**Background**

Builders of small assembly and test machines need to turn a gripper or a part through a quarter turn between two stations. They order a pneumatic rotary actuator from a catalogue, bolt it to their own brackets and connect it without special tools. We expect to sell 4,000 a year.

**Goals**

- Swing 90 degrees, with each end adjustable by at least 2 degrees.
- Give 1.4 N m at 0.5 MPa, and start at 0.15 MPa after standing.
- Complete a stroke in 0.07 to 0.3 s. At 0.3 s, the tool and part may have an inertia of 4 kg cm².
- Carry on the table 50 N radially, 60 N toward the body, 30 N away from it and 0.9 N m of tilt. The table face may run out by 0.25 mm.
- Report both end positions to 24 V DC inputs that draw 5 to 40 mA.
- Cost under 80 euros to make, for a list price near 250 euros.

**Constraints**

- Body within 55 x 55 mm and 110 mm long, without cables. Air fittings and adjusters share one side and stand out by 30 mm at most.
- Mass up to 500 g with fittings.
- Working pressure up to 0.7 MPa, proof pressure 1.05 MPa, from filtered air. Ports are M5, for 4 mm tube.
- Existing brackets use a 48 mm pilot with M5 screws at the corners of a 41 mm square, or M5 screws 36 mm apart from the side.
- Existing tools use four M4 screws on a 37 mm circle and a 26 mm centring diameter.
- Indoor use at 5 to 60 °C, with dust around the table.

# The design

**What the stroke and the tool demand**

Torque sets the size of the motor, but the end of the stroke sets the strength. If the table accelerates evenly, it arrives at twice its mean speed: 2 x 1.57 / 0.3 = 10.5 rad/s. The 4 kg cm² tool, with about 0.2 for the turning parts, then brings 0.5 x 0.00042 x 10.5² = 0.023 J. I design for 0.03 J. At 0.07 s that allows only 0.3 kg cm², table included.

**Two vanes in a 28 mm bore**

A rack and pinion has to lie across the body. With a pinion radius of 7 mm it needs two 16 mm pistons. The pinion and stroke take 27 mm of rack, the pistons 12, their travel 11 and the end caps 8. That makes 58 mm, over the 55 allowed, and the teeth add backlash.

Vanes drive the shaft directly. In a chamber 28 mm across and 18 long, round a 10 mm hub, two vanes give 2 x 0.5 x 18 x (14² - 5²) / 2 = 1.54 N m. Allowing 9% for friction leaves 1.40. In the same bore, one vane would need twice the chamber length. The unit would grow from 99.5 to 117.5 mm, past the limit, and the air would push the shaft sideways. Two opposite vanes balance.

The second vane costs two 1.5 mm passages through the hub, which join opposite chambers. At 0.07 s each passes about 2.4 cm³, or 20 m/s, which is no throttle. Their mouths lie 20 degrees from the vanes. Even at the 100 degree free stroke, a mouth's edge stays 1.0 mm from the stopper's centre line, and the seal there reaches 0.7 mm.

**A shaft with its paddles forged on**

Hub and paddles are one C45 forging, as milling them from 25 mm bar would turn most of the bar into chips. At 0.7 MPa a 2 mm paddle sees 31 MPa where its root fillet ends (306 N mm on a section 15 x 2). The 6 mm journal is weakest at its flat: 2.15 N m gives about 66 MPa in torsion.

Nitrile lips are bonded round both paddles and the hub's ends. Each of the two stainless stoppers carries its own frame seal. All lips are tapered and squeezed by 0.2 mm, since drag decides whether the unit starts at low pressure. I estimate the drag at 1.05 N m times the friction coefficient. After standing, at 0.3, that is 0.32 N m, against 0.46 N m from 0.15 MPa.

**Stopping outside the chamber**

Letting the vanes hit the stoppers would save parts. The ends could not then be adjusted, though, and the tool's energy would pass through the thin journal at every stroke. I put a hardened C45 lever directly under the table instead. Its lower half is a 90 degree wedge, and each face meets one M6 bolt squarely, 9.5 mm to the side of the axis. A quarter turn of a bolt moves that end by 0.25 / 9.5, or 1.5 degrees. The faces leave 3 mm of steel round the shaft's bore.

I estimate the blow at 2,060 N, or 20 N m. Four M4 screws at 3 kN each clamp the bearing's inner ring between table and lever, at a mean radius of 10.7 mm. With a friction coefficient of 0.1 that carries 4 x 3,000 x 0.1 x 10.7 mm = 13 N m. The other 7 N m put 1.1 kN on a 3 mm dowel, or 150 MPa in shear. ISO 2338 dowels are unhardened, so a hardened one to ISO 8734 must replace it.

The lever is clamped to the shaft's flat by a piece of key steel and two M3 screws. At 1.5 kN each they hold 3,000 N x 1.65 mm = 4.95 N m, against 2.15 from the air.

If a bolt is left out, pads on the stoppers catch the bare paddles 50 degrees either side of mid-stroke. That is a safeguard, not a working stop.

**Bearings: one for the table, a bush for the blow**

A crossed-roller bearing would run truer, but 0.25 mm of run-out doesn't call for it and the cost target rules it out. One 6804 deep-groove bearing carries the table. Its inner ring is clamped between table and lever; its outer ring is held between a shoulder and a stamped collar.

The bolts press below that bearing, so the lever's foot needs support. By distance, 18 / 24 of the blow lands there: 1,550 N. That is more than twice the static rating of a 6 x 15 mm ball bearing. A greased phosphor bronze bush of 10 mm bore sees 1,550 / (9.96 x 4.3) = 36 MPa, and even cast phosphor bronze yields only near 130.

Behind the chamber, where the blow doesn't reach, a 696 bearing guides the shaft. Its seat is 0.01 mm tight, and 40 K of warming takes away 0.007. Two ribs in the switch unit's base cover therefore stand 0.15 mm behind the outer ring. They catch the 20 N with which the air pushes through the shaft seal. With the cover off, retaining compound round the outer ring has to do so: 30 N at proof pressure, or 0.15 MPa on its 200 mm².

**Two bodies, joined across the chamber**

Steel would put the front body alone near 490 g, so both bodies are aluminium. The front one is sawn from a 6063 extrusion, which brings the square, the bevels and three sunk lands without milling. It is then turned from both ends and drilled. The rear body is round and turned from 6061 bar.

They meet partway along the chamber, so each half of the bore is open to the tool. The rear body is piloted in a 1.5 mm recess, clocked by a dowel and sealed by an O-ring. At proof pressure the joint is pushed apart by 844 N (1.05 MPa on 32 mm), or 281 N for each of three M3 screws.

**The other pieces at 4,000 a year**

- The stoppers are metal injection moulded, as grooves, pegs and pads would take many milling cuts.
- The table is turned from 6061, and its scale is a row of small grooves, plunged from below.
- The black switch parts are injection moulded in glass-filled PBT.
- The collar and the back-up rings are stamped.

**Air and signals**

Two bought M5 banjo elbows with throttles set the stroke time. Their stems are 11 and 14 mm long. A magnet on the shaft's rear end sweeps inside a plastic barrel. Two reed switches clamp outside it, 90 degrees apart, and slide round to suit the set ends. Each has its own lead, and nothing passes through the table.

**Building and servicing it**

1. Shaft, stoppers and seals go greased into the front body, and the rear body, with its bearing glued in, closes the chamber.
2. The lever slides on from the front with its clamp loose. Bearing, collar and table follow, and the table sets the lever's height.
3. With the table 30 degrees from one end, a straight key tightens the clamp through a slot above the bolts. A rubber cap closes the slot.
4. Stop bolts, switch unit, elbows and labels go on last.

At either stop, the table's four large holes stand over the collar screws.

**Check against the brief**

- Swing and adjustment: met, 90 degrees, with 2.5 degrees either way at each end.
- Torque: 1.40 N m calculated at 0.5 MPa, with no margin; to be tested, and if short, the chamber must be lengthened.
- Start at 0.15 MPa: 0.46 against 0.32 N m; to be tested after standing.
- Stroke time and inertia: 0.023 J against the 0.03 J allowed, save after a loss of air; times and life to be tested.
- Table loads: the thrust goes through the 6804 and its shoulder, the pull through the collar. Radial load and tilt put (50 x 40 + 900) / 24 = 121 N on the 6804, rated 2.3 kN static; to be tested together with run-out.
- End signals: two 24 V switches for 5 to 40 mA; where the magnet closes and opens them must be measured.
- Size: met, 50 x 50 x 99.5 mm, with fittings 26 mm proud.
- Mass: met, about 440 g.
- Working and proof pressure: to be tested on every unit.
- Ports and tools: met, M5 for 4 mm tube, and four M4 on 37 mm with a 26 mm recess.
- Brackets: open. Side screws must reach 10 mm deeper, and in front or behind two of the four screws must run through to nuts. The other two corners are threaded from both ends, as threads from the front alone would leave a bracket behind with two M5 screws of its four. The rear threads are 6 mm deep and their drill 7.6, because the side holes cross 8.4 mm from that face. The buyer must say whether existing brackets allow this; if not, the through corners need threads and the side threads a shallower start.
- Temperature and dust: nitrile seals and a scraper under the table; to be tested.
- Cost: not costed; the 80 euros stay open until the pieces are quoted. The extruded block, the single table bearing and the stamped collar serve it.

My own trade-offs leave these weak spots open:

- The stops are undamped steel, so a 6 kg load is allowed as thrust but must not be swung in 0.3 s. Once the air has been dumped, meter-out throttles hold nothing back, and the first stroke can bring 1.4 x 1.57 = 2.2 J even at 0.5 MPa. The machine needs a soft-start valve, which the manual must demand.
- Without air nothing holds the table. If the shaft lies level, an off-centre tool can then swing down onto a hand, so the manual demands a balanced tool there, or a lock on the machine that engages when the air fails.
- The unit must not be pressurised without its base cover, and the manual says so. Air could push the rear bearing out at a fitter if it were only pressed in, so its outer ring is also glued. The bond is still to be tested at 60 °C.
- Side mounting threads start 10 mm deep, because other holes cross in front of them. At a corner with a through hole, the user has either the axial bolt or the side screw.

Release waits for the hardened table dowel, for these open points, the bond's test first, and for a manual with all three demands, as people could be hurt.

design.py (build123d, millimetres) builds the pieces and their assembly, and ends with product, the parts list, where each made piece names the folder of its shop programs. Its other words: bodies: what moves as one, the first standing still; joins: how the copies of a body hold; joints: a tree, each at 0 in the pose drawn; stops: copies that meet at the end of a range; cables: drawn only; order: each copy with the way it comes from, and how far; show: about six seconds of the product at work; stands: false if it is held, hung or bolted down; mounted: what a wall, door or bench holds; in_place: wound, tied or threaded where it sits; carries: the load of its use; yearly: how many are made in a year; spec: the ratings, loads, sizes and flows of such a product; drives: what moves each axis; tools: tool points with their payload; tolerances: datums, sizes and fits that matter, by piece. Part 1 of 2:

FILE: design.py
"""Pneumatic double-vane rotary table, 90 degrees, size 7, with switch unit.

The shaft is upright, the table on top, the label toward -y, ports and stop bolts toward +x.
Heights count from the front body's rear face unless a group says otherwise.
The turning pieces are built at mid-stroke: vanes along y, stop faces toward +x.
"""
from math import cos, radians, sin, tan

from build123d import *


# ---- Pose and stroke
STROKE = 90
FREE_STROKE = 100  # paddle to stopper pad, with the bolts out
POSE = 12

# ---- Shop standards
PITCH = {2.5: 0.45, 3: 0.5, 4: 0.7, 5: 0.8, 6: 1}  # ISO 261 coarse threads
CLEARANCE = {2.5: 2.9, 3: 3.4, 4: 4.5}  # ISO 273 medium
DRILL_POINT = 140
REAM_SHORT = 0.6  # a reamer stops so far short of the drill's cone
LEAD_IN = 0.3
EDGE = 0.2
DRAFT = 1
LONG_DRAFT = 0.5
SLIP = 0.02  # off a shaft that slides into its hole
SEAT_PRESS = 0.01  # off a seat that grips its bearing, N7
MOULD_R = 0.5  # in the corners of mouldings

# ---- Front body
BLOCK_W, BLOCK_H, BLOCK_BEVEL = 50, 30, 2.5
LAND_W, LAND_DEPTH = 26, 0.5
LAND_ANGLES = (90, 180, 270)
REGISTER_D, REGISTER_REAR, REGISTER_FRONT = 48, 2.5, 4.5
NECK_D, NECK_H = 47, 9.5
BLOCK_TOP = REGISTER_REAR + BLOCK_H
NECK_TOP = BLOCK_TOP + NECK_H
MOUNT_THREAD = 5
CROSS_PITCH, CROSS_Z = 36, BLOCK_TOP - 19
CROSS_CLEAR_D, CROSS_CLEAR_DEPTH, CROSS_THREAD_L = 5.2, 10, 10  # plain where other holes cross, then a whole thread
CORNER_PITCH, CORNER_THROUGH_D, CORNER_THREAD_DEPTH = 41, 5.2, 10
CORNER_REAR_DEPTH = 6  # the same corners are tapped from behind, short of the side holes
PIN_D, PIN_DEPTH, PIN_Z = 4, 4, BLOCK_TOP - 6  # for an ISO 2338 dowel
PORT_THREAD, PORT_THREAD_DEPTH = 5, 5  # M5 x 0.8 air port
PORT_PITCH, PORT_Z = 12, BLOCK_TOP - 26
PORT_WAY_D, PORT_WAY_DEPTH = 2, 13.5
BOLT_THREAD, BOLT_L, BOLT_PITCH, BOLT_Z = 6, 28, 19, BLOCK_TOP - 12
BOLT_HOLE_DEPTH = 21  # runs out into the lever's room
KEY_SLOT_L, KEY_SLOT_W, KEY_SLOT_DEPTH, CLAMP_Z = 19, 4, 14.5, BLOCK_TOP - 3.5  # a straight key reaches the clamp screws here
LEVER_ROOM_D = 29
LABEL_W, LABEL_H, LABEL_R, LABEL_T, LABEL_Z = 20, 14, 0.5, 0.1, BLOCK_TOP - 17
INDEX_SPAN, INDEX_H, INDEX_Z, INDEX_NOTCH = 80, 4, NECK_TOP - 4.5, 1  # the sticker on the neck; its notch leaves the upper end of the index tick free
CAP_W, CAP_H, CAP_T, CAP_R = 21, 5.4, 1.2, 2
CAP_PLUG_L, CAP_GRIP, CAP_WALL = 3, 0.2, 1.4

# ---- Vane chamber, its seals and bearings
BORE_D, CHAMBER_L, CHAMBER_R, CHAMBER_TOP = 28, 18, 1.5, 8.5
CHAMBER_MID = CHAMBER_TOP - CHAMBER_L / 2
MOUTH_L, MOUTH_RISE = 1, 0.05  # each half of the bore leads the lips in; so shallow that they stay squeezed across the joint
SHAFT_D, HUB_D, SHAFT_HOLE_D = 6, 10, 6.3
SHAFT_BEARING = (6, 15, 5)  # 696, at the rear
BUSH_BORE, BUSH_PLAY, BUSH_PRESS = 10, 0.04, 0.02  # in front the lever's foot runs in a greased bush, which takes the blow at the stops
TABLE_BEARING = (20, 32, 7)  # 6804
SHAFT_CORD, GLAND_D, GLAND_FLOOR = 1.5, 8.5, 0.9  # O-ring 6 x 1.5
SEAT_FLOOR = 3.5  # from the chamber's end to the bearing
BACKUP_D, BACKUP_T, DISH_D, DISH_H, DISH_ROOM_D = 14.8, 0.46, 9.6, 0.3, 10.6
NOSE_D, NOSE_GAP = 8.4, 0.1  # the magnet lever stands just clear of the shaft bearing's inner ring
TABLE_SEAT_D, TABLE_JOURNAL_D = TABLE_BEARING[1] - SEAT_PRESS, TABLE_BEARING[0] - SLIP / 2
BEARING_REACH = SEAT_FLOOR + SHAFT_BEARING[2]
ROOM_FLOOR = CHAMBER_TOP + BEARING_REACH
TABLE_BEARING_Z = NECK_TOP - TABLE_BEARING[2]
JOINT_H, JOINT_PLAY = 1.5, 0.04  # the rear body is piloted in a recess this deep, and lands on its floor alone
JOINT_RING_D, JOINT_CORD, JOINT_GLAND_W, JOINT_GLAND_H = 30, 1, 1.3, 0.75
JOINT_GLAND_D = JOINT_RING_D + 2 * JOINT_CORD
BODY_DOWEL_ANGLE, BODY_DOWEL_PLAY = 90, 0.03  # it clocks the rear body before the stoppers' pegs enter

# ---- Rear body
REAR_D, REAR_H = 42, 15
REAR_BOSS_D, REAR_BOSS_H = 18, 3
SCREW_CIRCLE_D = 36
POCKET_W, POCKET_DEPTH = 8, 3.5
BODY_SCREW_ANGLES, LUG_ANGLES = (60, 180, 300), (0, 120, 240)
BODY_SCREW, BODY_SCREW_L, BODY_THREAD_DEPTH = 3, 18, 6
LUG_SCREW, LUG_SCREW_L, LUG_THREAD_DEPTH = 3, 12, 7.2

# ---- Vane shaft and its rubber; heights count from the middle of the chamber
SHAFT_FRONT, SHAFT_REAR, SHAFT_TIP = 34, -27.5, 0.5
FLAT_X, FRONT_FLAT_L, REAR_FLAT_L, FLAT_RUN_OUT_R = 2.5, 10, 7, 6.35  # both flats run out gently, as the O-rings pass over them
MAGNET_ANGLE = 90  # midway between the two switches
REAR_FLAT_ANGLE = MAGNET_ANGLE + 180
PADDLE_T, PADDLE_D, PADDLE_L, PADDLE_R = 2, 24.8, 15, 0.5
PADDLE_ROOT_R = 25.4 / 8  # the hub is polished between the roots, where the stopper seals run
PASSAGE_D, PASSAGE_ANGLE, PASSAGE_Z = 1.5, 20, 2.5  # the mouths lie in the roots, off the seals' track
VANE_T, VANE_GAP, VANE_LAP, VANE_WINDOW_R = 3.6, 0.5, 1.8, 1
LIP_ROOT, LIP_BAND, SQUEEZE = 0.9, 0.3, 0.2  # a tapered lip, which presses with 0.75 N/mm

# ---- Stopper, on the +x side of the chamber
STOPPER_GAP, STOPPER_WAIST, STOPPER_W = 0.2, 5.2, 8
RUBBER_GAP = 0.3  # the stopper's nose keeps clear of the vane seal, even where that bulges
STOPPER_FLARE = (8.4, 9.8)
PAD_FROM, PAD_TO, PAD_H, PAD_DEPTH = 8, 10, 8, 3  # each pad meets a bare paddle between these radii
PEG_PLAY, PEG_L, PEG_X, PEG_PITCH = 0.05, 2.4, 11, 5
PEG_HOLE_D, PEG_HOLE_DEPTH = 2, 2.4  # reamed
FRAME_T, BAND_W, FRAME_STRETCH = 1.35, 0.45, 0.2  # the stopper seal, the band on which its lip bears, and its stretch in the groove
GROOVE_W, GROOVE_FLOOR = 1.8, 1.5  # the floor lies this far from each wall

# ---- Stopper lever and retainer
LEVER_D, LEVER_SHOULDER_D = 28, 23
LEVER_BOTTOM, LEVER_TOP = ROOM_FLOOR + 0.6, TABLE_BEARING_Z + TABLE_BEARING[2] / 2
LEVER_NOSE, LEVER_FOOT_D = CHAMBER_TOP + SEAT_FLOOR + NOSE_GAP, BUSH_BORE - BUSH_PLAY
WEDGE_TOP, DISC_TOP = 26, 34
WEDGE_OFFSET = 6  # each stop face lies this far from the axis
ROOT_R = 0.762  # 0.03 inch, at the roots of the milled faces
CLAMP_ANGLE, CLAMP_SEAT_H = -15, 7  # the clamp faces the key slot with the table 30 degrees from end A, 4 either way
CLAMP_GAP = 0.1  # the retainer bears on the shaft's flat, just clear of the lever
CLAMP_SCREW, CLAMP_SCREW_L, CLAMP_PITCH, CLAMP_THREAD_DEPTH = 3, 10, 11, 5.5
RETAINER_L, RETAINER_H, RETAINER_T = 18, 6, 6  # DIN 6880 key steel
DOWEL_D, DOWEL_L = 3, 10  # ISO 2338; one clocks the table and takes the blow at the stops, one clocks the rear body
DOWEL_SLOT_L, DOWEL_SLOT_DEPTH = 3.6, 5.2  # radial, as the bearing centres both pieces

# ---- Table; heights count from its rim's lower edge
TABLE_GAP, TABLE_D, TABLE_H = 0.5, 47, 12
TABLE_PILOT_D, TABLE_PILOT_H = 46.5, 4.5
TABLE_Z = NECK_TOP + TABLE_GAP
TABLE_FOOT = LEVER_TOP + 0.2 - TABLE_Z  # short of the lever, so that the screws clamp the bearing's inner ring
CENTRING_D, CENTRING_DEPTH, RECESS_D, RECESS_DEPTH = 26, 3, 23, 7
TABLE_HUB_D, SKIRT_BORE_D, UNDERSIDE_Z = 23.5, 44, 3
TABLE_CIRCLE_D, TABLE_THREAD, ACCESS_D = 37, 4, 6.5
TOOL_THREAD_DEPTH = 6  # blind, so that no screw of the tool reaches the collar screws
TABLE_ZERO = -135  # the tapped hole in the scale's gap
SLOT_W, SLOT_L, SLOT_DEPTH, SLOT_ANGLE = 4, 5, 4, 22.5  # for an ISO 2338 dowel
TABLE_SCREW, TABLE_SCREW_L, TABLE_SCREW_CIRCLE_D, TABLE_THREAD_DEPTH = 4, 14, 13, 6.2
SCALE_START, SCALE_SPAN, TICK_STEP, TICKS_A_GROUP = 30, 300, 2, 5
TICK_LONG, TICK_SHORT, TICK_DEPTH = 2.8, 2, 0.12
TICK_D = 25.4 / 32  # the ticks are grooves cut by the side of a plunging 1/32 inch cutter

# ---- Ring collar and scraper
COLLAR_D, COLLAR_BORE_D, COLLAR_T = 43, 26, 1.21
COLLAR_SCREW, COLLAR_SCREW_L, COLLAR_THREAD_DEPTH = 3, 6, 6
COLLAR_ANGLE = STROKE / 2  # the screws lie under the table's large holes at either stop
SCRAPER_STRETCH, SCRAPER_W, SCRAPER_H = 0.6, 1.5, 1.5
SCRAPER_LIP_D, SCRAPER_LIP_H, SCRAPER_LIP_T = 29.6, 2.7, 0.6

# ---- Switch unit; heights count from the rear body's end face
UNIT_L, FLANGE_H, BARREL_D, COVER_WALL = 30, 5, 22, 1.8
BARREL_BORE_D = BARREL_D - 2 * COVER_WALL
COVER_FIT = 0.1  # play for each moulded face of a fit
CUP_DEPTH, CUP_PLAY = 16.7, 0.3
BACKING_R, BACKING_W, BACKING_GAP = 6.2, 1.3, 0.15  # two ribs in the cup back the shaft bearing's outer ring against the air
COVER_PEG_D, COVER_PEG_L, COVER_PEG_R = 2.1, 1.5, 15  # the cover fits one way only, with its ribs outside the magnet lever's sweep
COVER_PEG_HOLE_DEPTH = 2  # drilled with the lug screws' tap drill
NOTCH_W, NOTCH_DEPTH = 6.2, 2.7
LUG_PAD_W = 9.6
RING_SLOT_W, RING_SLOT_Z = 3, -23
POST_D, POST_END, POST_HOLE_D = 6.4, -25.5, 2.3
END_FLANGE_D, END_FLANGE_H = 23.5, 2.5
END_BOSS_D, END_HEAD_D, END_HEAD_DEPTH, END_PILOT_H, END_HOLE_D = 9, 6, 2.7, 0.8, 3.1
COVER_SCREW, COVER_SCREW_L = 2.9, 9.5
SWITCH_ANGLES = (MAGNET_ANGLE - STROKE / 2, MAGNET_ANGLE + STROKE / 2)
SWITCH_REACH, HOLDER_W, HOLDER_FRONT, HOLDER_REAR = 20.5, 15, -6, -27.3
HOLDER_WALL, HOLDER_FOOT, HOLDER_R, HOLDER_LINTEL = 1.3, 8.5, 2, 15.8
CEILING_R = SWITCH_REACH - HOLDER_WALL
HOLDER_LIFT, RIB_W, RIB_H, RIB_SPAN, RIB_Z = 0.3, 1.2, 0.3, 39, -16.5  # the hood stands on its heel and, by a rib, on the switch alone
SWITCH_SCREW, SWITCH_SCREW_L, SWITCH_SCREW_SEAT = 2.5, 12, 17.5
HOLDER_HEAD_D, HOLDER_BOSS_D, HOLDER_STEM_W, HOLDER_STEM_L = 5.3, 7.8, 5, 6.6
SWITCH_W, SWITCH_L, OUTLET_L = 11.8, 11.5, 2
LAMP_W, LAMP_L, LAMP_H, LAMP_Z = 4.4, 2.4, 1.2, -10.5  # it stands in a window of the hood's roof
SWITCH_FRONT = HOLDER_FRONT - HOLDER_WALL - COVER_FIT
LEAD_D = 3.4
LEAD_X, LEAD_Y, LEAD_BEND_Z, LEAD_BEND_R = 13.7, 4.3, -27.3, 11
NUT_W, NUT_L, NUT_INNER_R, NUT_MOUTH_D = 8, 7.5, 4.8, 3.4  # holding block
TONGUE_W, TONGUE_H, TONGUE_R = 2, RING_SLOT_W - 2 * COVER_FIT, BARREL_D / 2 - 0.3
DRAG_RING_D, DRAG_CORD = 6, 2  # an O-ring on the post keeps the holding blocks in place while their screws are out
MAGNET_D, MAGNET_L, MAGNET_R = 3, 4, 5.8
ARM_TOP, ARM_H, ARM_HUB_D, ARM_W = -4.5, 9, 10, 5.6  # magnet lever
ARM_REACH, ARM_NOSE = MAGNET_R + ARM_W / 2, -REAR_BOSS_H - NOSE_GAP - ARM_TOP
SET_SCREW, SET_SCREW_L = 2.5, 6

# ---- Air fittings; lengths count from the port face
STEM_AF, STEM_LENGTHS, STEM_THREAD_L, GASKET_D, GASKET_T = 7, (11, 14), 3.5, 6.6, 0.8
BANJO_D, BANJO_L, BANJO_BORE_D, KNOB_D, KNOB_L, KNOB_RIBS = 7.2, 6.2, 4.6, 6.2, 5.8, 8
SOCKET_D, SOCKET_FROM, SOCKET_TO, RELEASE_TO, ELBOW_TILT = 8.4, 4.5, 14.5, 17.5, 37
TUBE_D, AIR_D, JACKET_D, TUBE_FROM, TUBE_TO = 4, 2.5, 5.4, 6, 28.5

# ---- Standard screws: head diameter, head height, key, socket depth
CAP_HEADS = {3: (5.5, 3, 2.5, 1.65), 4: (7, 4, 3, 2.2)}  # ISO 4762
BUTTON_HEAD = (5.7, 1.65, 2, 1)  # ISO 7380 M3
PAN_HEADS = {2.5: (5, 2.1), 2.9: (5.5, 2.4), 3: (5.6, 2.4)}  # ISO 7045, ISO 7049
SET_KEYS = {2.5: (1.3, 1.95), 6: (3, 3.5)}  # ISO 4026
NUT_AF, NUT_H = 10, 5.2  # ISO 4032 M6

UP = (Align.CENTER, Align.CENTER, Align.MIN)
DOWN = (Align.CENTER, Align.CENTER, Align.MAX)


# ---------------------------------------------------------------- helpers
def polar(radius, angle):
    return radius * cos(radians(angle)), radius * sin(radians(angle))


def lean(height, angle=DRAFT):
    """What a drafted wall of this height loses."""
    return height * tan(radians(angle))


def core_d(thread):
    return round(thread - PITCH[thread], 2)


def core_depth(thread, thread_depth):
    """Depth of the tap drill under a blind thread."""
    return thread_depth + 2 * PITCH[thread]


def pilot_d(reamed):
    """The drill that goes before a reamer."""
    return round(reamed - 0.2, 1)


def point_h(d):
    return d / 2 / tan(radians(DRILL_POINT / 2))


def side(angle, distance=BLOCK_W / 2):
    """The upright plane that faces this way: x runs round the axis, y is the height."""
    return Plane((*polar(distance, angle), 0), x_dir=(*polar(1, angle + 90), 0), z_dir=(*polar(1, angle), 0))


def pair(pitch, height):
    return [(-pitch / 2, height), (pitch / 2, height)]


def outline(points, plane=Plane.XZ):
    """A closed sketch through points; a third number rounds that corner."""
    with BuildSketch(plane) as sketch:
        with BuildLine():
            Polyline(*[p[:2] for p in points], close=True)
        make_face()
        for p in points:
            if len(p) > 2:
                fillet(sketch.vertices().sort_by_distance((*p[:2], 0))[0], p[2])
    return sketch.sketch


def notches(width, angles, height):
    """Round-ended notches from the screw circle outward."""
    with BuildSketch(Plane.XY.offset(height)) as sketch:
        with Locations(*[Rot(0, 0, a) * Pos(SCREW_CIRCLE_D / 2 + width / 2, 0) for a in angles]):
            SlotCenterToCenter(width, width)
    return sketch.sketch


class Drilled(BasePartObject):
    """A hole with its drill point, or a flat bottom; "wide" is the tapped or reamed length (diameter, depth), "mouth" its chamfer."""

    _applies_to = [BuildPart._tag]

    def __init__(self, d, depth, wide=None, mouth=LEAD_IN, flat=False):
        top = (wide[0] if wide else d) / 2
        points = [(0, 0), (top + mouth, 0)] + ([(top, -mouth)] if mouth else [])
        if wide:
            points += [(top, -wide[1]), (d / 2, -wide[1])]
        points += [(d / 2, -depth), (0, -depth - (0 if flat else point_h(d)))]
        face = Face(Wire.make_polygon([(r, 0, z) for r, z in points]))
        super().__init__(Solid.revolve(face, 360, Axis.Z), mode=Mode.SUBTRACT)


class Tapped(Drilled):
    """A blind thread, drawn at its major diameter."""

    def __init__(self, thread, depth, mouth=EDGE, flat=False):
        super().__init__(core_d(thread), core_depth(thread, depth), (thread, depth), mouth, flat)


class Reamed(Drilled):
    """A blind hole for a dowel or peg."""

    def __init__(self, d, depth, mouth=LEAD_IN):
        super().__init__(pilot_d(d), depth + REAM_SHORT, (d, depth), mouth)


# ---------------------------------------------------------------- turned profiles, as (radius, height)
def shaft_seat(end, way):
    """Bearing seat, back-up ring's room and O-ring gland, from outside toward the chamber's end."""
    seat, floor = (SHAFT_BEARING[1] - SEAT_PRESS) / 2, SEAT_FLOOR - BACKUP_T
    steps = [
        (seat + LEAD_IN, BEARING_REACH), (seat, BEARING_REACH - LEAD_IN), (seat, floor),
        (DISH_ROOM_D / 2, floor), (DISH_ROOM_D / 2, floor - DISH_H),
        (GLAND_D / 2 + lean(LEAD_IN, 30), floor - DISH_H), (GLAND_D / 2, floor - DISH_H - LEAD_IN),
        (GLAND_D / 2, GLAND_FLOOR), (SHAFT_HOLE_D / 2, GLAND_FLOOR),
    ]
    return [(r, end + way * z) for r, z in steps]


FRONT_REGISTER = [(REGISTER_D / 2 - LEAD_IN, 0), (REGISTER_D / 2, LEAD_IN), (REGISTER_D / 2, REGISTER_REAR)]
FRONT_NECK = [
    (NECK_D / 2 - EDGE, NECK_TOP), (NECK_D / 2, NECK_TOP - EDGE), (NECK_D / 2, BLOCK_TOP + REGISTER_FRONT),
    (REGISTER_D / 2, BLOCK_TOP + REGISTER_FRONT - (REGISTER_D - NECK_D) / 2), (REGISTER_D / 2, BLOCK_TOP),
]
FRONT_ROOM = [
    (TABLE_SEAT_D / 2 + LEAD_IN, NECK_TOP), (TABLE_SEAT_D / 2, NECK_TOP - LEAD_IN), (TABLE_SEAT_D / 2, TABLE_BEARING_Z),
    (LEVER_ROOM_D / 2 + LEAD_IN, TABLE_BEARING_Z), (LEVER_ROOM_D / 2, TABLE_BEARING_Z - LEAD_IN), (LEVER_ROOM_D / 2, ROOM_FLOOR),
]
FRONT_SEAT = shaft_seat(CHAMBER_TOP, 1)
FRONT_CHAMBER = [
    (REAR_D / 2 + LEAD_IN, 0), (REAR_D / 2, LEAD_IN), (REAR_D / 2, JOINT_H), (BORE_D / 2 + MOUTH_RISE, JOINT_H), (BORE_D / 2, JOINT_H + MOUTH_L),
    (BORE_D / 2, CHAMBER_TOP, CHAMBER_R), (SHAFT_HOLE_D / 2, CHAMBER_TOP),
]
REAR_R = (REAR_D - JOINT_PLAY) / 2
REAR_PILOT = [(REAR_R - LEAD_IN, JOINT_H), (REAR_R, JOINT_H - LEAD_IN)]
REAR_END = [
    (REAR_BOSS_D / 2 - LEAD_IN, -REAR_H - REAR_BOSS_H), (REAR_BOSS_D / 2, -REAR_H - REAR_BOSS_H + LEAD_IN), (REAR_BOSS_D / 2, -REAR_H),
    (REAR_R - EDGE, -REAR_H), (REAR_R, -REAR_H + EDGE),
]
REAR_SEAT = shaft_seat(CHAMBER_TOP - CHAMBER_L, -1)
REAR_CHAMBER = [
    (BORE_D / 2 + MOUTH_RISE, JOINT_H), (BORE_D / 2, JOINT_H - MOUTH_L),
    (BORE_D / 2, CHAMBER_TOP - CHAMBER_L, CHAMBER_R), (SHAFT_HOLE_D / 2, CHAMBER_TOP - CHAMBER_L),
]
BUSH_OUTSIDE = [((SHAFT_BEARING[1] + BUSH_PRESS) / 2 - r, z) for r, z in ((EDGE, SHAFT_BEARING[2]), (0, SHAFT_BEARING[2] - EDGE), (0, 2 * LEAD_IN), (EDGE, 0))]
BUSH_INSIDE = [(BUSH_BORE / 2 + LEAD_IN, SHAFT_BEARING[2]), (BUSH_BORE / 2, SHAFT_BEARING[2] - LEAD_IN), (BUSH_BORE / 2, 0)]
TABLE_SPIGOT = [
    (TABLE_JOURNAL_D / 2 - LEAD_IN, TABLE_FOOT), (TABLE_JOURNAL_D / 2, TABLE_FOOT + LEAD_IN), (TABLE_JOURNAL_D / 2, -TABLE_GAP),
    (TABLE_HUB_D / 2 - LEAD_IN, -TABLE_GAP), (TABLE_HUB_D / 2, -TABLE_GAP + LEAD_IN), (TABLE_HUB_D / 2, 0), (TABLE_D / 2 - EDGE, 0), (TABLE_D / 2, EDGE),
]
TABLE_RIM = [
    (TABLE_PILOT_D / 2 - LEAD_IN, TABLE_H), (TABLE_PILOT_D / 2, TABLE_H - LEAD_IN),
    (TABLE_PILOT_D / 2, TABLE_H - TABLE_PILOT_H), (TABLE_D / 2, TABLE_H - TABLE_PILOT_H),
]
TABLE_RECESS = [
    (CENTRING_D / 2 + LEAD_IN, TABLE_H), (CENTRING_D / 2, TABLE_H - LEAD_IN), (CENTRING_D / 2, TABLE_H - CENTRING_DEPTH),
    (RECESS_D / 2, TABLE_H - CENTRING_DEPTH), (RECESS_D / 2, TABLE_H - RECESS_DEPTH),
]
LEVER_SPIGOT = [
    (TABLE_JOURNAL_D / 2 - LEAD_IN, LEVER_TOP), (TABLE_JOURNAL_D / 2, LEVER_TOP - LEAD_IN), (TABLE_JOURNAL_D / 2, TABLE_BEARING_Z),
    (LEVER_SHOULDER_D / 2, TABLE_BEARING_Z), (LEVER_SHOULDER_D / 2, DISC_TOP), (LEVER_D / 2 - LEAD_IN, DISC_TOP), (LEVER_D / 2, DISC_TOP - LEAD_IN),
]
LEVER_FOOT = [
    (LEVER_FOOT_D / 2 - LEAD_IN, LEVER_NOSE), (LEVER_FOOT_D / 2, LEVER_NOSE + LEAD_IN), (LEVER_FOOT_D / 2, LEVER_BOTTOM, 0.5),
    (LEVER_D / 2 - LEAD_IN, LEVER_BOTTOM), (LEVER_D / 2, LEVER_BOTTOM + LEAD_IN),
]


def journal(end):
    """One half of the vane shaft, from its tip to the paddles' edge."""
    way, r = (1 if end > 0 else -1), (SHAFT_D - SLIP / 2) / 2
    return [(r - lean(SHAFT_TIP, 30), end), (r, end - way * SHAFT_TIP), (r, way * PADDLE_L / 2), (PADDLE_D / 2, way * PADDLE_L / 2, PADDLE_R)]


# ---------------------------------------------------------------- hole patterns, as (x, y)
CORNERS_TAPPED = [(s * CORNER_PITCH / 2, s * CORNER_PITCH / 2) for s in (1, -1)]
CORNERS_THROUGH = [(s * CORNER_PITCH / 2, -s * CORNER_PITCH / 2) for s in (1, -1)]
BODY_SCREWS = [polar(SCREW_CIRCLE_D / 2, a) for a in BODY_SCREW_ANGLES]
BODY_DOWEL = polar(SCREW_CIRCLE_D / 2, BODY_DOWEL_ANGLE)
LUG_SCREWS = [polar(SCREW_CIRCLE_D / 2, a) for a in LUG_ANGLES]
COVER_PEG = polar(COVER_PEG_R, MAGNET_ANGLE)
COLLAR_SCREWS = [polar(TABLE_CIRCLE_D / 2, COLLAR_ANGLE + 90 * i) for i in range(4)]
PEG_HOLES = [(s * PEG_X, t * s * PEG_PITCH / 2) for s in (1, -1) for t in (-1, 1)]
TABLE_SCREWS = [polar(TABLE_SCREW_CIRCLE_D / 2, TABLE_ZERO + 90 * i) for i in range(4)]
DOWEL = (-TABLE_SCREW_CIRCLE_D / 2, 0)
TABLE_THREADS = [polar(TABLE_CIRCLE_D / 2, TABLE_ZERO + 90 * i) for i in range(4)]
ACCESS_HOLES = [polar(TABLE_CIRCLE_D / 2, TABLE_ZERO + 45 + 90 * i) for i in range(4)]
TICK_CIRCLE_R = TABLE_D / 2 + TICK_D / 2 - TICK_DEPTH


def block_section():
    """The extruded section: a bevelled square with a sunk land on three sides."""
    half, points = BLOCK_W / 2, []
    for angle in (0, 90, 180, 270):
        edge = [(half, BLOCK_BEVEL - half)]
        if angle in LAND_ANGLES:
            edge += [(half, -LAND_W / 2 - LAND_DEPTH), (half - LAND_DEPTH, -LAND_W / 2), (half - LAND_DEPTH, LAND_W / 2), (half, LAND_W / 2 + LAND_DEPTH)]
        edge += [(half, half - BLOCK_BEVEL)]
        c, s = polar(1, angle)
        points += [(round(x * c - y * s, 3), round(x * s + y * c, 3)) for x, y in edge]
    return points


# ---------------------------------------------------------------- bodies
def make_front_body():
    beyond = BLOCK_W
    with BuildPart() as body:
        extrude(outline(block_section(), Plane.XY), NECK_TOP)
        turned = FRONT_REGISTER + [(beyond, REGISTER_REAR), (beyond, BLOCK_TOP)] + FRONT_NECK[::-1] + FRONT_ROOM + FRONT_SEAT + FRONT_CHAMBER[::-1]
        revolve(outline(turned), Axis.Z, mode=Mode.INTERSECT)
        # From the front: collar screws, axial mounting holes, and the scale's index tick
        with Locations(Plane.XY.offset(NECK_TOP)):
            with Locations(*COLLAR_SCREWS):
                Tapped(COLLAR_SCREW, COLLAR_THREAD_DEPTH)
            with Locations((TICK_CIRCLE_R, 0)):
                Cylinder(TICK_D / 2, TICK_LONG, align=DOWN, mode=Mode.SUBTRACT)
        with Locations(Plane.XY.offset(BLOCK_TOP)):
            with Locations(*CORNERS_TAPPED):
                Tapped(MOUNT_THREAD, CORNER_THREAD_DEPTH, LEAD_IN)
            with Locations(*CORNERS_THROUGH):
                Drilled(CORNER_THROUGH_D, BLOCK_TOP)
        # From the rear: the joint's O-ring groove, body screws, dowel, corner threads and the stoppers' pegs
        with BuildSketch(Plane.XY.offset(JOINT_H)):
            Circle(JOINT_GLAND_D / 2)
            Circle(JOINT_GLAND_D / 2 - JOINT_GLAND_W, mode=Mode.SUBTRACT)
        extrude(amount=JOINT_GLAND_H, mode=Mode.SUBTRACT)
        with Locations(*[Pos(x, y, JOINT_H) * Rot(180, 0, 0) for x, y in BODY_SCREWS]):
            Tapped(BODY_SCREW, BODY_THREAD_DEPTH, 0)
        with Locations(Pos(*BODY_DOWEL, JOINT_H) * Rot(180, 0, 0)):
            Reamed(DOWEL_D, DOWEL_L / 2, EDGE)
        with Locations(*[Pos(x, y, REGISTER_REAR) * Rot(180, 0, 0) for x, y in CORNERS_TAPPED]):
            Tapped(MOUNT_THREAD, CORNER_REAR_DEPTH, LEAD_IN)
        with Locations(*[Pos(x, y, CHAMBER_TOP) * Rot(180, 0, 0) for x, y in PEG_HOLES]):
            Reamed(PEG_HOLE_D, PEG_HOLE_DEPTH)
        # Side mounting holes, counterbored and tapped from all four sides, and the dowel holes in the lands
        with Locations(*[side(a) for a in (0, 90, 180, 270)]):
            with Locations(*pair(CROSS_PITCH, CROSS_Z)):
                Drilled(CROSS_CLEAR_D, CROSS_CLEAR_DEPTH, mouth=EDGE, flat=True)
                Drilled(core_d(MOUNT_THREAD), BLOCK_W / 2 + LEAD_IN, (MOUNT_THREAD, CROSS_CLEAR_DEPTH + CROSS_THREAD_L), 0)
        with Locations(*[side(a, BLOCK_W / 2 - LAND_DEPTH) for a in LAND_ANGLES]):
            with Locations((0, PIN_Z)):
                Reamed(PIN_D, PIN_DEPTH, EDGE)
        # Port face: air ports, adjustment bolts and key slot
        with Locations(side(0)):
            with Locations(*pair(PORT_PITCH, PORT_Z)):
                Tapped(PORT_THREAD, PORT_THREAD_DEPTH)
                Drilled(PORT_WAY_D, PORT_WAY_DEPTH, mouth=0)
            with Locations(*pair(BOLT_PITCH, BOLT_Z)):
                Drilled(core_d(BOLT_THREAD), BOLT_HOLE_DEPTH, (BOLT_THREAD, BOLT_HOLE_DEPTH - 2 * PITCH[BOLT_THREAD] + 0.5))
        with BuildSketch(side(0)):
            with Locations((0, CLAMP_Z)):
                SlotOverall(KEY_SLOT_L, KEY_SLOT_W)
        extrude(amount=-KEY_SLOT_DEPTH, mode=Mode.SUBTRACT)
    return body.part


def make_rear_body():
    floor = POCKET_DEPTH - REAR_H
    with BuildPart() as body:
        revolve(outline(REAR_PILOT + REAR_END[::-1] + REAR_SEAT + REAR_CHAMBER[::-1]), Axis.Z)
        # Six pockets: three for the body screws' heads, three for the switch unit's lugs
        extrude(notches(POCKET_W, BODY_SCREW_ANGLES + LUG_ANGLES, -REAR_H), POCKET_DEPTH, mode=Mode.SUBTRACT)
        with Locations(*BODY_SCREWS):
            Hole(CLEARANCE[BODY_SCREW] / 2)
        with Locations(*[Pos(x, y, floor) * Rot(180, 0, 0) for x, y in LUG_SCREWS]):
            Tapped(LUG_SCREW, LUG_THREAD_DEPTH, 0)
        with Locations(Pos(*COVER_PEG, -REAR_H) * Rot(180, 0, 0)):
            Drilled(core_d(LUG_SCREW), COVER_PEG_HOLE_DEPTH, mouth=0)
        with Locations((*BODY_DOWEL, JOINT_H)):
            Reamed(DOWEL_D + BODY_DOWEL_PLAY, DOWEL_L / 2 + LEAD_IN)
        with Locations(*[(x, y, CHAMBER_TOP - CHAMBER_L) for x, y in PEG_HOLES]):
            Reamed(PEG_HOLE_D, PEG_HOLE_DEPTH)
    return body.part


def make_lever_bush():
    with BuildPart() as bush:
        revolve(outline(BUSH_OUTSIDE + BUSH_INSIDE[::-1]), Axis.Z)
    return bush.part


def make_back_up_ring():
    """Its rim lies on the bearing's outer ring or on the bush; the dish stands clear of what turns."""
    bore, top, foot = SHAFT_HOLE_D / 2, DISH_D / 2, DISH_D / 2 + DISH_H
    under = [(bore, DISH_H), (top, DISH_H), (foot, 0), (BACKUP_D / 2, 0)]
    with BuildPart() as ring:
        revolve(outline(under + [(r, z + BACKUP_T) for r, z in under[::-1]]), Axis.Z)
    return ring.part


def make_rubber_cap():
    length, width = KEY_SLOT_L + 2 * CAP_GRIP, KEY_SLOT_W + 2 * CAP_GRIP
    with BuildPart() as cap:
        with BuildSketch():
            RectangleRounded(CAP_W, CAP_H, CAP_R)
        extrude(amount=CAP_T)
        fillet(cap.edges().group_by(Axis.Z)[-1], 0.4)
        with BuildSketch():
            SlotOverall(length, width)
        extrude(amount=-CAP_PLUG_L)
        chamfer(cap.edges().group_by(Axis.Z)[0], 0.4)
        with BuildSketch():
            SlotOverall(length - 2 * CAP_WALL, width - 2 * CAP_WALL)
        extrude(amount=-CAP_PLUG_L, mode=Mode.SUBTRACT)
    return cap.part


def make_index_label():
    """Film that is wrapped on the neck, with its middle toward +x."""
    with BuildPart() as label:
        with BuildSketch(side(-INDEX_SPAN / 2 - 90, 0)):
            with Locations((NECK_D / 2, 0)):
                Rectangle(LABEL_T, INDEX_H, align=Align.MIN)
        revolve(axis=Axis.Z, revolution_arc=INDEX_SPAN)
        extrude(outline([(-INDEX_NOTCH, INDEX_H), (0, INDEX_H - INDEX_NOTCH), (INDEX_NOTCH, INDEX_H)], side(0, NECK_D / 2)), INDEX_NOTCH, both=True, mode=Mode.SUBTRACT)
    return label.part


def make_label():
    with BuildPart() as label:
        with BuildSketch():
            RectangleRounded(LABEL_W, LABEL_H, LABEL_R)
        extrude(amount=LABEL_T)
    return label.part


# ---------------------------------------------------------------- vane motor
def make_vane_shaft(passages=True):
    with BuildPart() as shaft:
        with BuildSketch(Plane.XY.offset(SHAFT_REAR)) as section:
            with Locations(Rot(0, 0, 90)):
                Circle(HUB_D / 2)
            Rectangle(PADDLE_T, BORE_D)
            fillet(section.vertices().sort_by_distance((0, 0, 0))[:4], PADDLE_ROOT_R)
        extrude(amount=SHAFT_FRONT - SHAFT_REAR)
        revolve(outline([(0, SHAFT_FRONT), *journal(SHAFT_FRONT), *journal(SHAFT_REAR)[::-1], (0, SHAFT_REAR)]), Axis.Z, mode=Mode.INTERSECT)
        # Flats for the lever retainer and for the magnet lever's set screw
        for angle, end, length in ((CLAMP_ANGLE, SHAFT_FRONT, FRONT_FLAT_L), (REAR_FLAT_ANGLE, SHAFT_REAR, REAR_FLAT_L)):
            with BuildSketch(side(angle - 90, 0)):
                with Locations((FLAT_X + FLAT_RUN_OUT_R, end)):
                    SlotCenterToCenter(2 * length, 2 * FLAT_RUN_OUT_R, rotation=90)
            extrude(amount=SHAFT_D, both=True, mode=Mode.SUBTRACT)
        if passages:  # they join opposite chambers, one above the other, and open close beside the vanes
            with Locations(*[side(90 + s * PASSAGE_ANGLE, 0) * Pos(0, s * PASSAGE_Z) for s in (1, -1)]):
                Hole(PASSAGE_D / 2)
    return shaft.part


def make_vane_seal(squeeze=SQUEEZE):
    """Bonded to the shaft: a frame with a tapered lip round each vane, and a ring with the same lip at each end of the hub."""
    window_in, window_out = HUB_D / 4, PADDLE_D / 2 - VANE_LAP
    hub, tip, frame = HUB_D / 2, CHAMBER_L / 2 + squeeze, CHAMBER_L / 2 - VANE_GAP
    flank = (LIP_ROOT - LIP_BAND) / 2
    with BuildPart() as seal:
        with BuildSketch(Plane.YZ):
            RectangleRounded(BORE_D + 2 * squeeze, 2 * tip, CHAMBER_R + squeeze)
        extrude(amount=LIP_ROOT / 2, both=True)
        for way in (1, -1):
            face = seal.faces().sort_by(Axis((0, 0, 0), (way, 0, 0)))[-1]
            chamfer(face.edges(), tip - frame, flank, reference=face)
        with BuildSketch(Plane.YZ):
            RectangleRounded(BORE_D - 2 * VANE_GAP, 2 * frame, CHAMBER_R - VANE_GAP)
        extrude(amount=VANE_T / 2, both=True)
        with BuildSketch(Plane.YZ):
            with Locations(*pair(window_in + window_out, 0)):
                RectangleRounded(window_out - window_in, PADDLE_L - 2 * VANE_LAP, VANE_WINDOW_R)
        extrude(amount=VANE_T, both=True, mode=Mode.SUBTRACT)
        ring = [(0, frame), (hub - LIP_BAND - flank, frame), (hub - LIP_BAND, tip), (hub, tip)]
        revolve(outline(ring + [(r, -z) for r, z in ring[::-1]], Plane.YZ), Axis.Z)
        add(make_vane_shaft(passages=False), mode=Mode.SUBTRACT)
    return seal.part


def make_stopper():
    """A waisted wedge with a seal groove all round; a pad on each flank meets a bare paddle at the end of the free stroke."""
    half = 90 - FREE_STROKE / 2
    apex = (VANE_T / 2 + RUBBER_GAP) / sin(radians(half))
    inner, outer, end = HUB_D / 2 + RUBBER_GAP, BORE_D / 2 - STOPPER_GAP, CHAMBER_L / 2 - STOPPER_GAP
    flank = [(apex + STOPPER_WAIST / 2 / tan(radians(half)), STOPPER_WAIST / 2), (STOPPER_FLARE[0], STOPPER_WAIST / 2), (STOPPER_FLARE[1], STOPPER_W / 2), (BORE_D, STOPPER_W / 2)]
    slope = lean(end, LONG_DRAFT)
    with BuildPart() as stopper:
        with BuildSketch():
            Polygon((apex, 0), *[(x, -y) for x, y in flank], *flank[::-1], align=None)
            with Locations(*[(x, 0) for x in (HUB_D / 2, BORE_D / 2)]):
                Rectangle(2 * GROOVE_FLOOR, GROOVE_W, mode=Mode.SUBTRACT)
            with Locations((BORE_D / 2 + GROOVE_FLOOR / 2, 0)):
                Rectangle(BORE_D, BORE_D, align=(Align.MIN, Align.CENTER), mode=Mode.SUBTRACT)
            with Locations((HUB_D / 2 - GROOVE_FLOOR / 4, 0)):
                Rectangle(BORE_D, BORE_D, align=(Align.MAX, Align.CENTER), mode=Mode.SUBTRACT)
        extrude(amount=end, taper=LONG_DRAFT)
        with BuildSketch():
            with Locations(*[Rot(0, 0, s * half) * Pos((PAD_FROM + PAD_TO) / 2, -s * (PADDLE_T + PAD_DEPTH) / 2) for s in (1, -1)]):
                Rectangle(PAD_TO - PAD_FROM, PAD_DEPTH)
        extrude(amount=PAD_H / 2, taper=LONG_DRAFT)
        revolve(outline([(inner, 0), (outer, 0), (outer - slope, end, CHAMBER_R), (inner + slope, end)]), Axis.Z, mode=Mode.INTERSECT)
        with Locations((0, 0, CHAMBER_L / 2 - GROOVE_FLOOR)):
            Box(BORE_D, GROOVE_W + 2 * lean(CHAMBER_L / 2 + GROOVE_FLOOR, LONG_DRAFT), GROOVE_FLOOR, align=UP, mode=Mode.SUBTRACT)
        with Locations(*[(x, y, end) for x, y in PEG_HOLES[:2]]):
            Cylinder((PEG_HOLE_D - PEG_PLAY) / 2, PEG_L, align=UP)
        chamfer(stopper.edges().group_by(Axis.Z)[-1], LEAD_IN)
        mirror(about=Plane.XY)
    return stopper.part


def make_stopper_seal():
    """A frame whose tapered lip presses on the hub, both chamber ends and the bore."""
    inner, outer, end = HUB_D / 2 - SQUEEZE, BORE_D / 2 + SQUEEZE, CHAMBER_L / 2 + SQUEEZE
    corner = CHAMBER_R + SQUEEZE
    with BuildPart() as seal:
        extrude(outline([(inner, -end), (outer, -end, corner), (outer, end, corner), (inner, end)]), FRAME_T / 2, both=True)
        chamfer(seal.faces().filter_by(Axis.Y).edges(), (FRAME_T - BAND_W) / 2)
        with Locations(((HUB_D + BORE_D) / 4, 0, 0)):
            Box((BORE_D - HUB_D) / 2 - 2 * GROOVE_FLOOR - FRAME_STRETCH, 2 * FRAME_T, CHAMBER_L - 2 * GROOVE_FLOOR - FRAME_STRETCH, mode=Mode.SUBTRACT)
    return seal.part


# ---------------------------------------------------------------- lever and table
def make_stopper_lever():
    bore, seat = SHAFT_D / 2, FLAT_X - CLAMP_GAP
    with BuildPart() as lever:
        revolve(outline(LEVER_SPIGOT + LEVER_FOOT[::-1] + [(bore + LEAD_IN, LEVER_NOSE), (bore, LEVER_NOSE + LEAD_IN), (bore, LEVER_TOP)]), Axis.Z)
        # The two stop faces leave the bore closed; above them the retainer's seat opens it
        for angle in (STROKE / 2, -STROKE / 2):
            step = outline([(WEDGE_OFFSET, 0), (LEVER_D, 0), (LEVER_D, WEDGE_TOP), (WEDGE_OFFSET, WEDGE_TOP, ROOT_R)], side(angle - 90, 0))
            extrude(step, LEVER_D, both=True, mode=Mode.SUBTRACT)
        low, high = CLAMP_Z - CLAMP_SEAT_H / 2, CLAMP_Z + CLAMP_SEAT_H / 2
        slot = outline([(seat, low, ROOT_R), (LEVER_D, low), (LEVER_D, high), (seat, high, ROOT_R)], side(CLAMP_ANGLE - 90, 0))
        extrude(slot, LEVER_D, both=True, mode=Mode.SUBTRACT)
        with Locations(*[(x, y, LEVER_TOP) for x, y in TABLE_SCREWS]):
            Tapped(TABLE_SCREW, TABLE_THREAD_DEPTH, flat=True)
        with Locations((*DOWEL, LEVER_TOP)):
            Reamed(DOWEL_D, DOWEL_L / 2, EDGE)
        with Locations(side(CLAMP_ANGLE, seat)):
            with Locations(*pair(CLAMP_PITCH, CLAMP_Z)):
                Tapped(CLAMP_SCREW, CLAMP_THREAD_DEPTH, 0)
    return lever.part


def make_lever_retainer():
    with BuildPart() as retainer:
        Box(RETAINER_L, RETAINER_H, RETAINER_T, align=UP)
        with Locations(*pair(CLAMP_PITCH, 0)):
            Hole(CLEARANCE[CLAMP_SCREW] / 2)
    return retainer.part


def make_table():
    with BuildPart() as table:
        revolve(outline([(0, TABLE_FOOT)] + TABLE_SPIGOT + TABLE_RIM[::-1] + TABLE_RECESS + [(0, TABLE_H - RECESS_DEPTH)]), Axis.Z)
        # Room under the table for the collar, its screws and the scraper
        with BuildSketch():
            Circle(SKIRT_BORE_D / 2)
            Circle(TABLE_HUB_D / 2, mode=Mode.SUBTRACT)
        extrude(amount=UNDERSIDE_Z, mode=Mode.SUBTRACT)
        with Locations(Plane.XY.offset(TABLE_H)):
            with Locations(*TABLE_THREADS):
                Tapped(TABLE_THREAD, TOOL_THREAD_DEPTH)
            with Locations(*ACCESS_HOLES):
                Drilled(ACCESS_D, TABLE_H, mouth=EDGE)
            with Locations(*TABLE_SCREWS):
                Hole(CLEARANCE[TABLE_SCREW] / 2)
        with BuildSketch(Plane.XY.offset(TABLE_H)):
            with PolarLocations(TABLE_CIRCLE_D / 2, 1, TABLE_ZERO + SLOT_ANGLE):
                SlotOverall(SLOT_L, SLOT_W)
        extrude(amount=-SLOT_DEPTH, mode=Mode.SUBTRACT)
        with BuildSketch(Plane.XY.offset(TABLE_FOOT)):
            with Locations(DOWEL):
                SlotOverall(DOWEL_SLOT_L, DOWEL_D + SLIP)
        extrude(amount=DOWEL_SLOT_DEPTH, mode=Mode.SUBTRACT)
        # The angle scale
        for step, length in ((TICK_STEP * TICKS_A_GROUP, TICK_LONG), (TICK_STEP, TICK_SHORT)):
            with PolarLocations(TICK_CIRCLE_R, SCALE_SPAN // step + 1, TABLE_ZERO + SCALE_START, SCALE_SPAN + step):
                Cylinder(TICK_D / 2, length, align=UP, mode=Mode.SUBTRACT)
    return table.part


def make_ring_collar():
    with BuildPart() as collar:
        with BuildSketch():
            Circle(COLLAR_D / 2)
            Circle(COLLAR_BORE_D / 2, mode=Mode.SUBTRACT)
            with Locations(*COLLAR_SCREWS):
                Circle(CLEARANCE[COLLAR_SCREW] / 2, mode=Mode.SUBTRACT)
        extrude(amount=COLLAR_T)
    return collar.part


def make_scraper():
    """Stretched on the table's hub; its lip wipes the ring collar."""
    bore, lip = (TABLE_HUB_D - SCRAPER_STRETCH) / 2, SCRAPER_LIP_D / 2
    with BuildPart() as scraper:
        revolve(outline([(bore, 0), (bore + SCRAPER_W, 0), (lip, SCRAPER_LIP_T - SCRAPER_LIP_H), (lip - SCRAPER_LIP_T, -SCRAPER_LIP_H), (bore + SCRAPER_W, -SCRAPER_H), (bore, -SCRAPER_H)]), Axis.Z)
    return scraper.part


# ---------------------------------------------------------------- switch unit
SKIRT_END = RING_SLOT_Z + RING_SLOT_W / 2
BARREL_ROOT_R = BARREL_D / 2 + lean(-FLANGE_H - SKIRT_END, LONG_DRAFT)


def flange_outside():
    """The drafted outside of the base cover's flange and lugs."""
    return outline([(0, -FLANGE_H), (REAR_D / 2, -FLANGE_H), (REAR_D / 2 - lean(FLANGE_H + POCKET_DEPTH), POCKET_DEPTH), (0, POCKET_DEPTH)])


def make_base_cover():
    plate, bore, floor = COVER_WALL - FLANGE_H, (REAR_BOSS_D + CUP_PLAY) / 2, -CUP_DEPTH - COVER_WALL
    rim, ring = REAR_D / 2 - COVER_WALL, bore + COVER_WALL
    with BuildPart() as cover:
        with BuildSketch(Plane.XY.offset(-FLANGE_H)):
            Circle(REAR_D / 2 + EDGE)
        extrude(amount=FLANGE_H)
        revolve(outline([(ring, 0), (ring + lean(-plate), plate, MOULD_R), (rim - lean(-plate), plate, MOULD_R), (rim, 0)]), Axis.Z, mode=Mode.SUBTRACT)
        # Three lugs on pads enter the rear body's pockets and clock the unit
        extrude(notches(LUG_PAD_W, LUG_ANGLES, plate), -plate, taper=DRAFT)
        extrude(notches(POCKET_W - 2 * COVER_FIT, LUG_ANGLES, 0), POCKET_DEPTH, taper=DRAFT)
        revolve(flange_outside(), Axis.Z, mode=Mode.INTERSECT)
        extrude(notches(NOTCH_W, LUG_ANGLES, -FLANGE_H), NOTCH_DEPTH, taper=DRAFT, mode=Mode.SUBTRACT)
        # The barrel, with the upper lip of the ring slot and the post for the end cover
        revolve(outline([
            (0, plate), (ring, plate), (BARREL_ROOT_R + COVER_WALL, -FLANGE_H), (BARREL_ROOT_R, -FLANGE_H, MOULD_R),
            (BARREL_D / 2, SKIRT_END), (BARREL_BORE_D / 2 + LEAD_IN, SKIRT_END), (BARREL_BORE_D / 2, SKIRT_END + LEAD_IN), (BARREL_BORE_D / 2, floor, MOULD_R),
            (POST_D / 2 + lean(floor - POST_END), floor, MOULD_R), (POST_D / 2, POST_END), (0, POST_END),
        ]), Axis.Z)
        revolve(outline([(0, 0), (bore + LEAD_IN, 0), (bore, -LEAD_IN), (bore - lean(CUP_DEPTH, LONG_DRAFT), -CUP_DEPTH, MOULD_R), (0, -CUP_DEPTH)]), Axis.Z, mode=Mode.SUBTRACT)
        # The ribs behind the shaft bearing, and the peg that keeps them clear of the magnet lever
        with BuildSketch(Plane.XY.offset(-CUP_DEPTH)):
            with PolarLocations(BACKING_R, 2, MAGNET_ANGLE + 90):
                RectangleRounded(ring - MOULD_R - BACKING_R, BACKING_W, MOULD_R, align=(Align.MIN, Align.CENTER))
        extrude(amount=CUP_DEPTH - REAR_BOSS_H - BACKING_GAP, taper=LONG_DRAFT)
        with Locations((*COVER_PEG, plate)):
            Cone(COVER_PEG_D / 2 + lean(COVER_PEG_L - plate), COVER_PEG_D / 2, COVER_PEG_L - plate, align=UP)
        chamfer(cover.edges().filter_by(GeomType.CIRCLE).sort_by_distance((*COVER_PEG, COVER_PEG_L))[0], LEAD_IN)
        Hole(POST_HOLE_D / 2)
        with Locations(*LUG_SCREWS):
            Hole(CLEARANCE[LUG_SCREW] / 2)
    return cover.part


def make_end_cover():
    """Its skirt is the lower lip of the ring slot. Heights count from its outer face."""
    skirt, seat = UNIT_L + RING_SLOT_Z - RING_SLOT_W / 2, UNIT_L + POST_END
    pilot, top = POST_D / 2 + COVER_FIT, seat + END_PILOT_H
    with BuildPart() as cover:
        revolve(outline([
            (END_HEAD_D / 2 + lean(END_HEAD_DEPTH), 0), (END_FLANGE_D / 2 - lean(END_FLANGE_H), 0, MOULD_R), (END_FLANGE_D / 2, END_FLANGE_H),
            (BARREL_D / 2, END_FLANGE_H), (BARREL_D / 2, skirt), (BARREL_BORE_D / 2 + LEAD_IN, skirt), (BARREL_BORE_D / 2, skirt - LEAD_IN),
            (BARREL_BORE_D / 2 - lean(skirt - COVER_WALL, LONG_DRAFT), COVER_WALL, MOULD_R),
            (END_BOSS_D / 2 + lean(top - COVER_WALL), COVER_WALL, MOULD_R), (END_BOSS_D / 2, top), (pilot + EDGE, top), (pilot, top - EDGE), (pilot, seat),
            (END_HOLE_D / 2, seat), (END_HOLE_D / 2, END_HEAD_DEPTH), (END_HEAD_D / 2, END_HEAD_DEPTH),
        ]), Axis.Z)
    return cover.part

def make_magnet_lever(tapped=True):
    """The magnet lies toward +x, the set screw toward -x. Heights count from the arm's upper face."""
    bore = (SHAFT_D + COVER_FIT) / 2
    with BuildPart() as lever:
        with BuildSketch(Plane.XY.offset(-ARM_H)):
            Circle(ARM_HUB_D / 2)
            SlotOverall(2 * ARM_REACH, ARM_W)
        extrude(amount=ARM_H, taper=LONG_DRAFT)
        Cone(NOSE_D / 2 + lean(ARM_NOSE), NOSE_D / 2, ARM_NOSE, align=UP)
        revolve(outline([(0, ARM_NOSE), (bore + LEAD_IN, ARM_NOSE), (bore, ARM_NOSE - LEAD_IN), (bore + lean(ARM_H, LONG_DRAFT), -ARM_H), (0, -ARM_H)]), Axis.Z, mode=Mode.SUBTRACT)
        with Locations((MAGNET_R, 0, -ARM_H)):
            Cylinder((MAGNET_D + COVER_FIT) / 2, MAGNET_L, align=UP, mode=Mode.SUBTRACT)
        with Locations((MAGNET_R, 0, 0)):  # cored out behind the magnet
            Cylinder(MAGNET_D / 2, ARM_H - MAGNET_L - COVER_WALL, align=DOWN, mode=Mode.SUBTRACT)
        with Locations(side(180, 0) * Pos(0, -ARM_H / 2)):
            Cylinder((SET_SCREW if tapped else core_d(SET_SCREW)) / 2, ARM_REACH, align=UP, mode=Mode.SUBTRACT)
    return lever.part


def barrel_seat(lift=0):
    """What a switch sits on. Its hood is lifted off this, but for the heel behind the ring slot."""
    barrel, heel = BARREL_D / 2, RING_SLOT_Z - RING_SLOT_W / 2
    step = [(barrel + lift, heel), (barrel, heel - lift)] if lift else []
    return outline([(0, -FLANGE_H), (BARREL_ROOT_R + lift, -FLANGE_H), (barrel + lift, SKIRT_END), *step, (barrel, -UNIT_L), (0, -UNIT_L)])


def lead_window():
    """In the hood's rear wall."""
    with BuildSketch(side(0, HOLDER_FOOT)) as sketch:
        with Locations((0, HOLDER_REAR)):
            Rectangle(HOLDER_W - 2 * HOLDER_WALL + EDGE / 2, 4 * HOLDER_WALL)
    return sketch.sketch


def lamp_outline(play=0):
    with BuildSketch(side(0, CEILING_R - 1)) as sketch:
        with Locations((0, LAMP_Z)):
            RectangleRounded(LAMP_W + 2 * play, LAMP_L + 2 * play, MOULD_R + play)
    return sketch.sketch


def vault(width, length, middle, radius=CEILING_R, corner=HOLDER_R - HOLDER_WALL):
    """A drafted block under the switch block's curved ceiling."""
    with BuildPart() as room:
        with BuildSketch(side(0, HOLDER_FOOT)):
            with Locations((0, middle)):
                RectangleRounded(width, length, corner)
        extrude(amount=SWITCH_REACH - HOLDER_FOOT, taper=DRAFT)
        Cylinder(radius, UNIT_L, align=DOWN, mode=Mode.INTERSECT)
        fillet(room.faces().sort_by(Axis.X)[-1].edges(), LEAD_IN)
    return room.part


def make_switch_block():
    """A hood that clamps one switch to the barrel; either hand of switch fits. It stands toward +x."""
    length, middle = HOLDER_FRONT - HOLDER_REAR, (HOLDER_FRONT + HOLDER_REAR) / 2
    foot = HOLDER_FOOT
    with BuildPart() as block:
        with BuildSketch(side(0, foot)):
            with Locations((0, middle)):
                RectangleRounded(HOLDER_W, length, HOLDER_R)
        extrude(amount=SWITCH_REACH, taper=DRAFT)
        Cylinder(SWITCH_REACH, UNIT_L, align=DOWN, mode=Mode.INTERSECT)
        fillet(block.faces().sort_by(Axis.X)[-1].edges(), MOULD_R)
        add(vault(HOLDER_W - 2 * HOLDER_WALL + EDGE, length - 2 * HOLDER_WALL + EDGE, middle), mode=Mode.SUBTRACT)
        extrude(lead_window(), HOLDER_LINTEL - foot, taper=DRAFT, mode=Mode.SUBTRACT)
        extrude(lamp_outline(LEAD_IN), HOLDER_WALL + 2, taper=-DRAFT, mode=Mode.SUBTRACT)
        # The rib across the ceiling that presses the switch
        rib = [(CEILING_R - RIB_H, RIB_Z - RIB_W / 2), (CEILING_R + EDGE, RIB_Z - RIB_W), (CEILING_R + EDGE, RIB_Z + RIB_W), (CEILING_R - RIB_H, RIB_Z + RIB_W / 2)]
        revolve(outline(rib, side(-RIB_SPAN / 2 - 90, 0)), Axis.Z, RIB_SPAN)
        # The screw's boss
        with Locations(side(0, HOLDER_LINTEL) * Pos(0, RING_SLOT_Z)):
            Cone(HOLDER_BOSS_D / 2 - EDGE / 2, HOLDER_BOSS_D / 2, CEILING_R + EDGE - HOLDER_LINTEL, align=UP)
        with BuildSketch(side(0, HOLDER_LINTEL)):  # the rear of its oval stem is the heel
            with Locations((0, RING_SLOT_Z)):
                SlotOverall(HOLDER_STEM_L, HOLDER_STEM_W, rotation=90)
        extrude(amount=foot - HOLDER_LINTEL, taper=DRAFT)
        with Locations(side(0, SWITCH_SCREW_SEAT) * Pos(0, RING_SLOT_Z)):
            Cone(HOLDER_HEAD_D / 2, HOLDER_HEAD_D / 2 + lean(SWITCH_REACH), SWITCH_REACH, align=UP, mode=Mode.SUBTRACT)
            Hole(CLEARANCE[SWITCH_SCREW] / 2)
        revolve(barrel_seat(HOLDER_LIFT), Axis.Z, mode=Mode.SUBTRACT)
    return block.part


def make_holding_block(tapped=True):
    """A curved nut that bears behind both lips of the ring slot; two tongues ride in the slot, and a countersink between them finds the screw."""
    back, reach = side(0, NUT_INNER_R), BARREL_D / 2 - NUT_INNER_R
    with BuildPart() as block:
        with BuildSketch(back):
            RectangleRounded(NUT_W, NUT_L, MOULD_R)
        extrude(amount=reach, taper=DRAFT)
        Cylinder(BARREL_BORE_D / 2, 2 * NUT_L, mode=Mode.INTERSECT)
        with BuildSketch(back):
            with Locations(*pair(NUT_W - TONGUE_W, 0)):
                RectangleRounded(TONGUE_W, TONGUE_H + 2 * lean(BARREL_BORE_D / 2 - NUT_INNER_R), MOULD_R)
        extrude(amount=reach, taper=DRAFT)
        Cylinder(TONGUE_R, 2 * NUT_L, mode=Mode.INTERSECT)
        with Locations(side(0, BARREL_BORE_D / 2)):
            Cone(0, NUT_MOUTH_D / 2, NUT_MOUTH_D / 2, align=DOWN, mode=Mode.SUBTRACT)
            if tapped:
                Hole(SWITCH_SCREW / 2)
    return block.part


# ---------------------------------------------------------------- bought parts
def shank(d, length):
    tip = 0.12 * d
    return [(d / 2, 0), (d / 2, tip - length), (d / 2 - tip, -length), (0, -length)]


def hexagon(across_flats, height):
    with BuildSketch(Plane.XY.offset(height)) as sketch:
        RegularPolygon(across_flats / 2, 6, major_radius=False)
    return sketch.sketch


def make_cap_screw(d, length):
    head, high, key, socket = CAP_HEADS[d]
    with BuildPart() as screw:
        revolve(outline([(0, high), (head / 2 - 0.1 * d, high), (head / 2, 0.9 * high), (head / 2, 0), *shank(d, length)]), Axis.Z)
        extrude(hexagon(key, high), -socket, mode=Mode.SUBTRACT)
    return screw.part


def make_button_screw(d, length):
    head, high, key, socket = BUTTON_HEAD
    with BuildPart() as screw:
        revolve(outline([(0, high), (0.3 * head, high, high), (head / 2, 0.3 * high), (head / 2, 0), *shank(d, length)]), Axis.Z)
        extrude(hexagon(key, high), -socket, mode=Mode.SUBTRACT)
    return screw.part


def make_pan_screw(d, length, pointed=False):
    head, high = PAN_HEADS[d]
    tail = [(d / 2, 0), (d / 2, 0.8 * d - length), (0.1 * d, -length), (0, -length)] if pointed else shank(d, length)
    with BuildPart() as screw:
        revolve(outline([(0, high), (head / 2, high, 0.55 * high), (head / 2, 0), *tail]), Axis.Z)
        with BuildSketch(Plane.XY.offset(high)):
            Rectangle(0.55 * head, 0.12 * head)
            Rectangle(0.12 * head, 0.55 * head)
        extrude(amount=-0.6 * high, mode=Mode.SUBTRACT)
    return screw.part
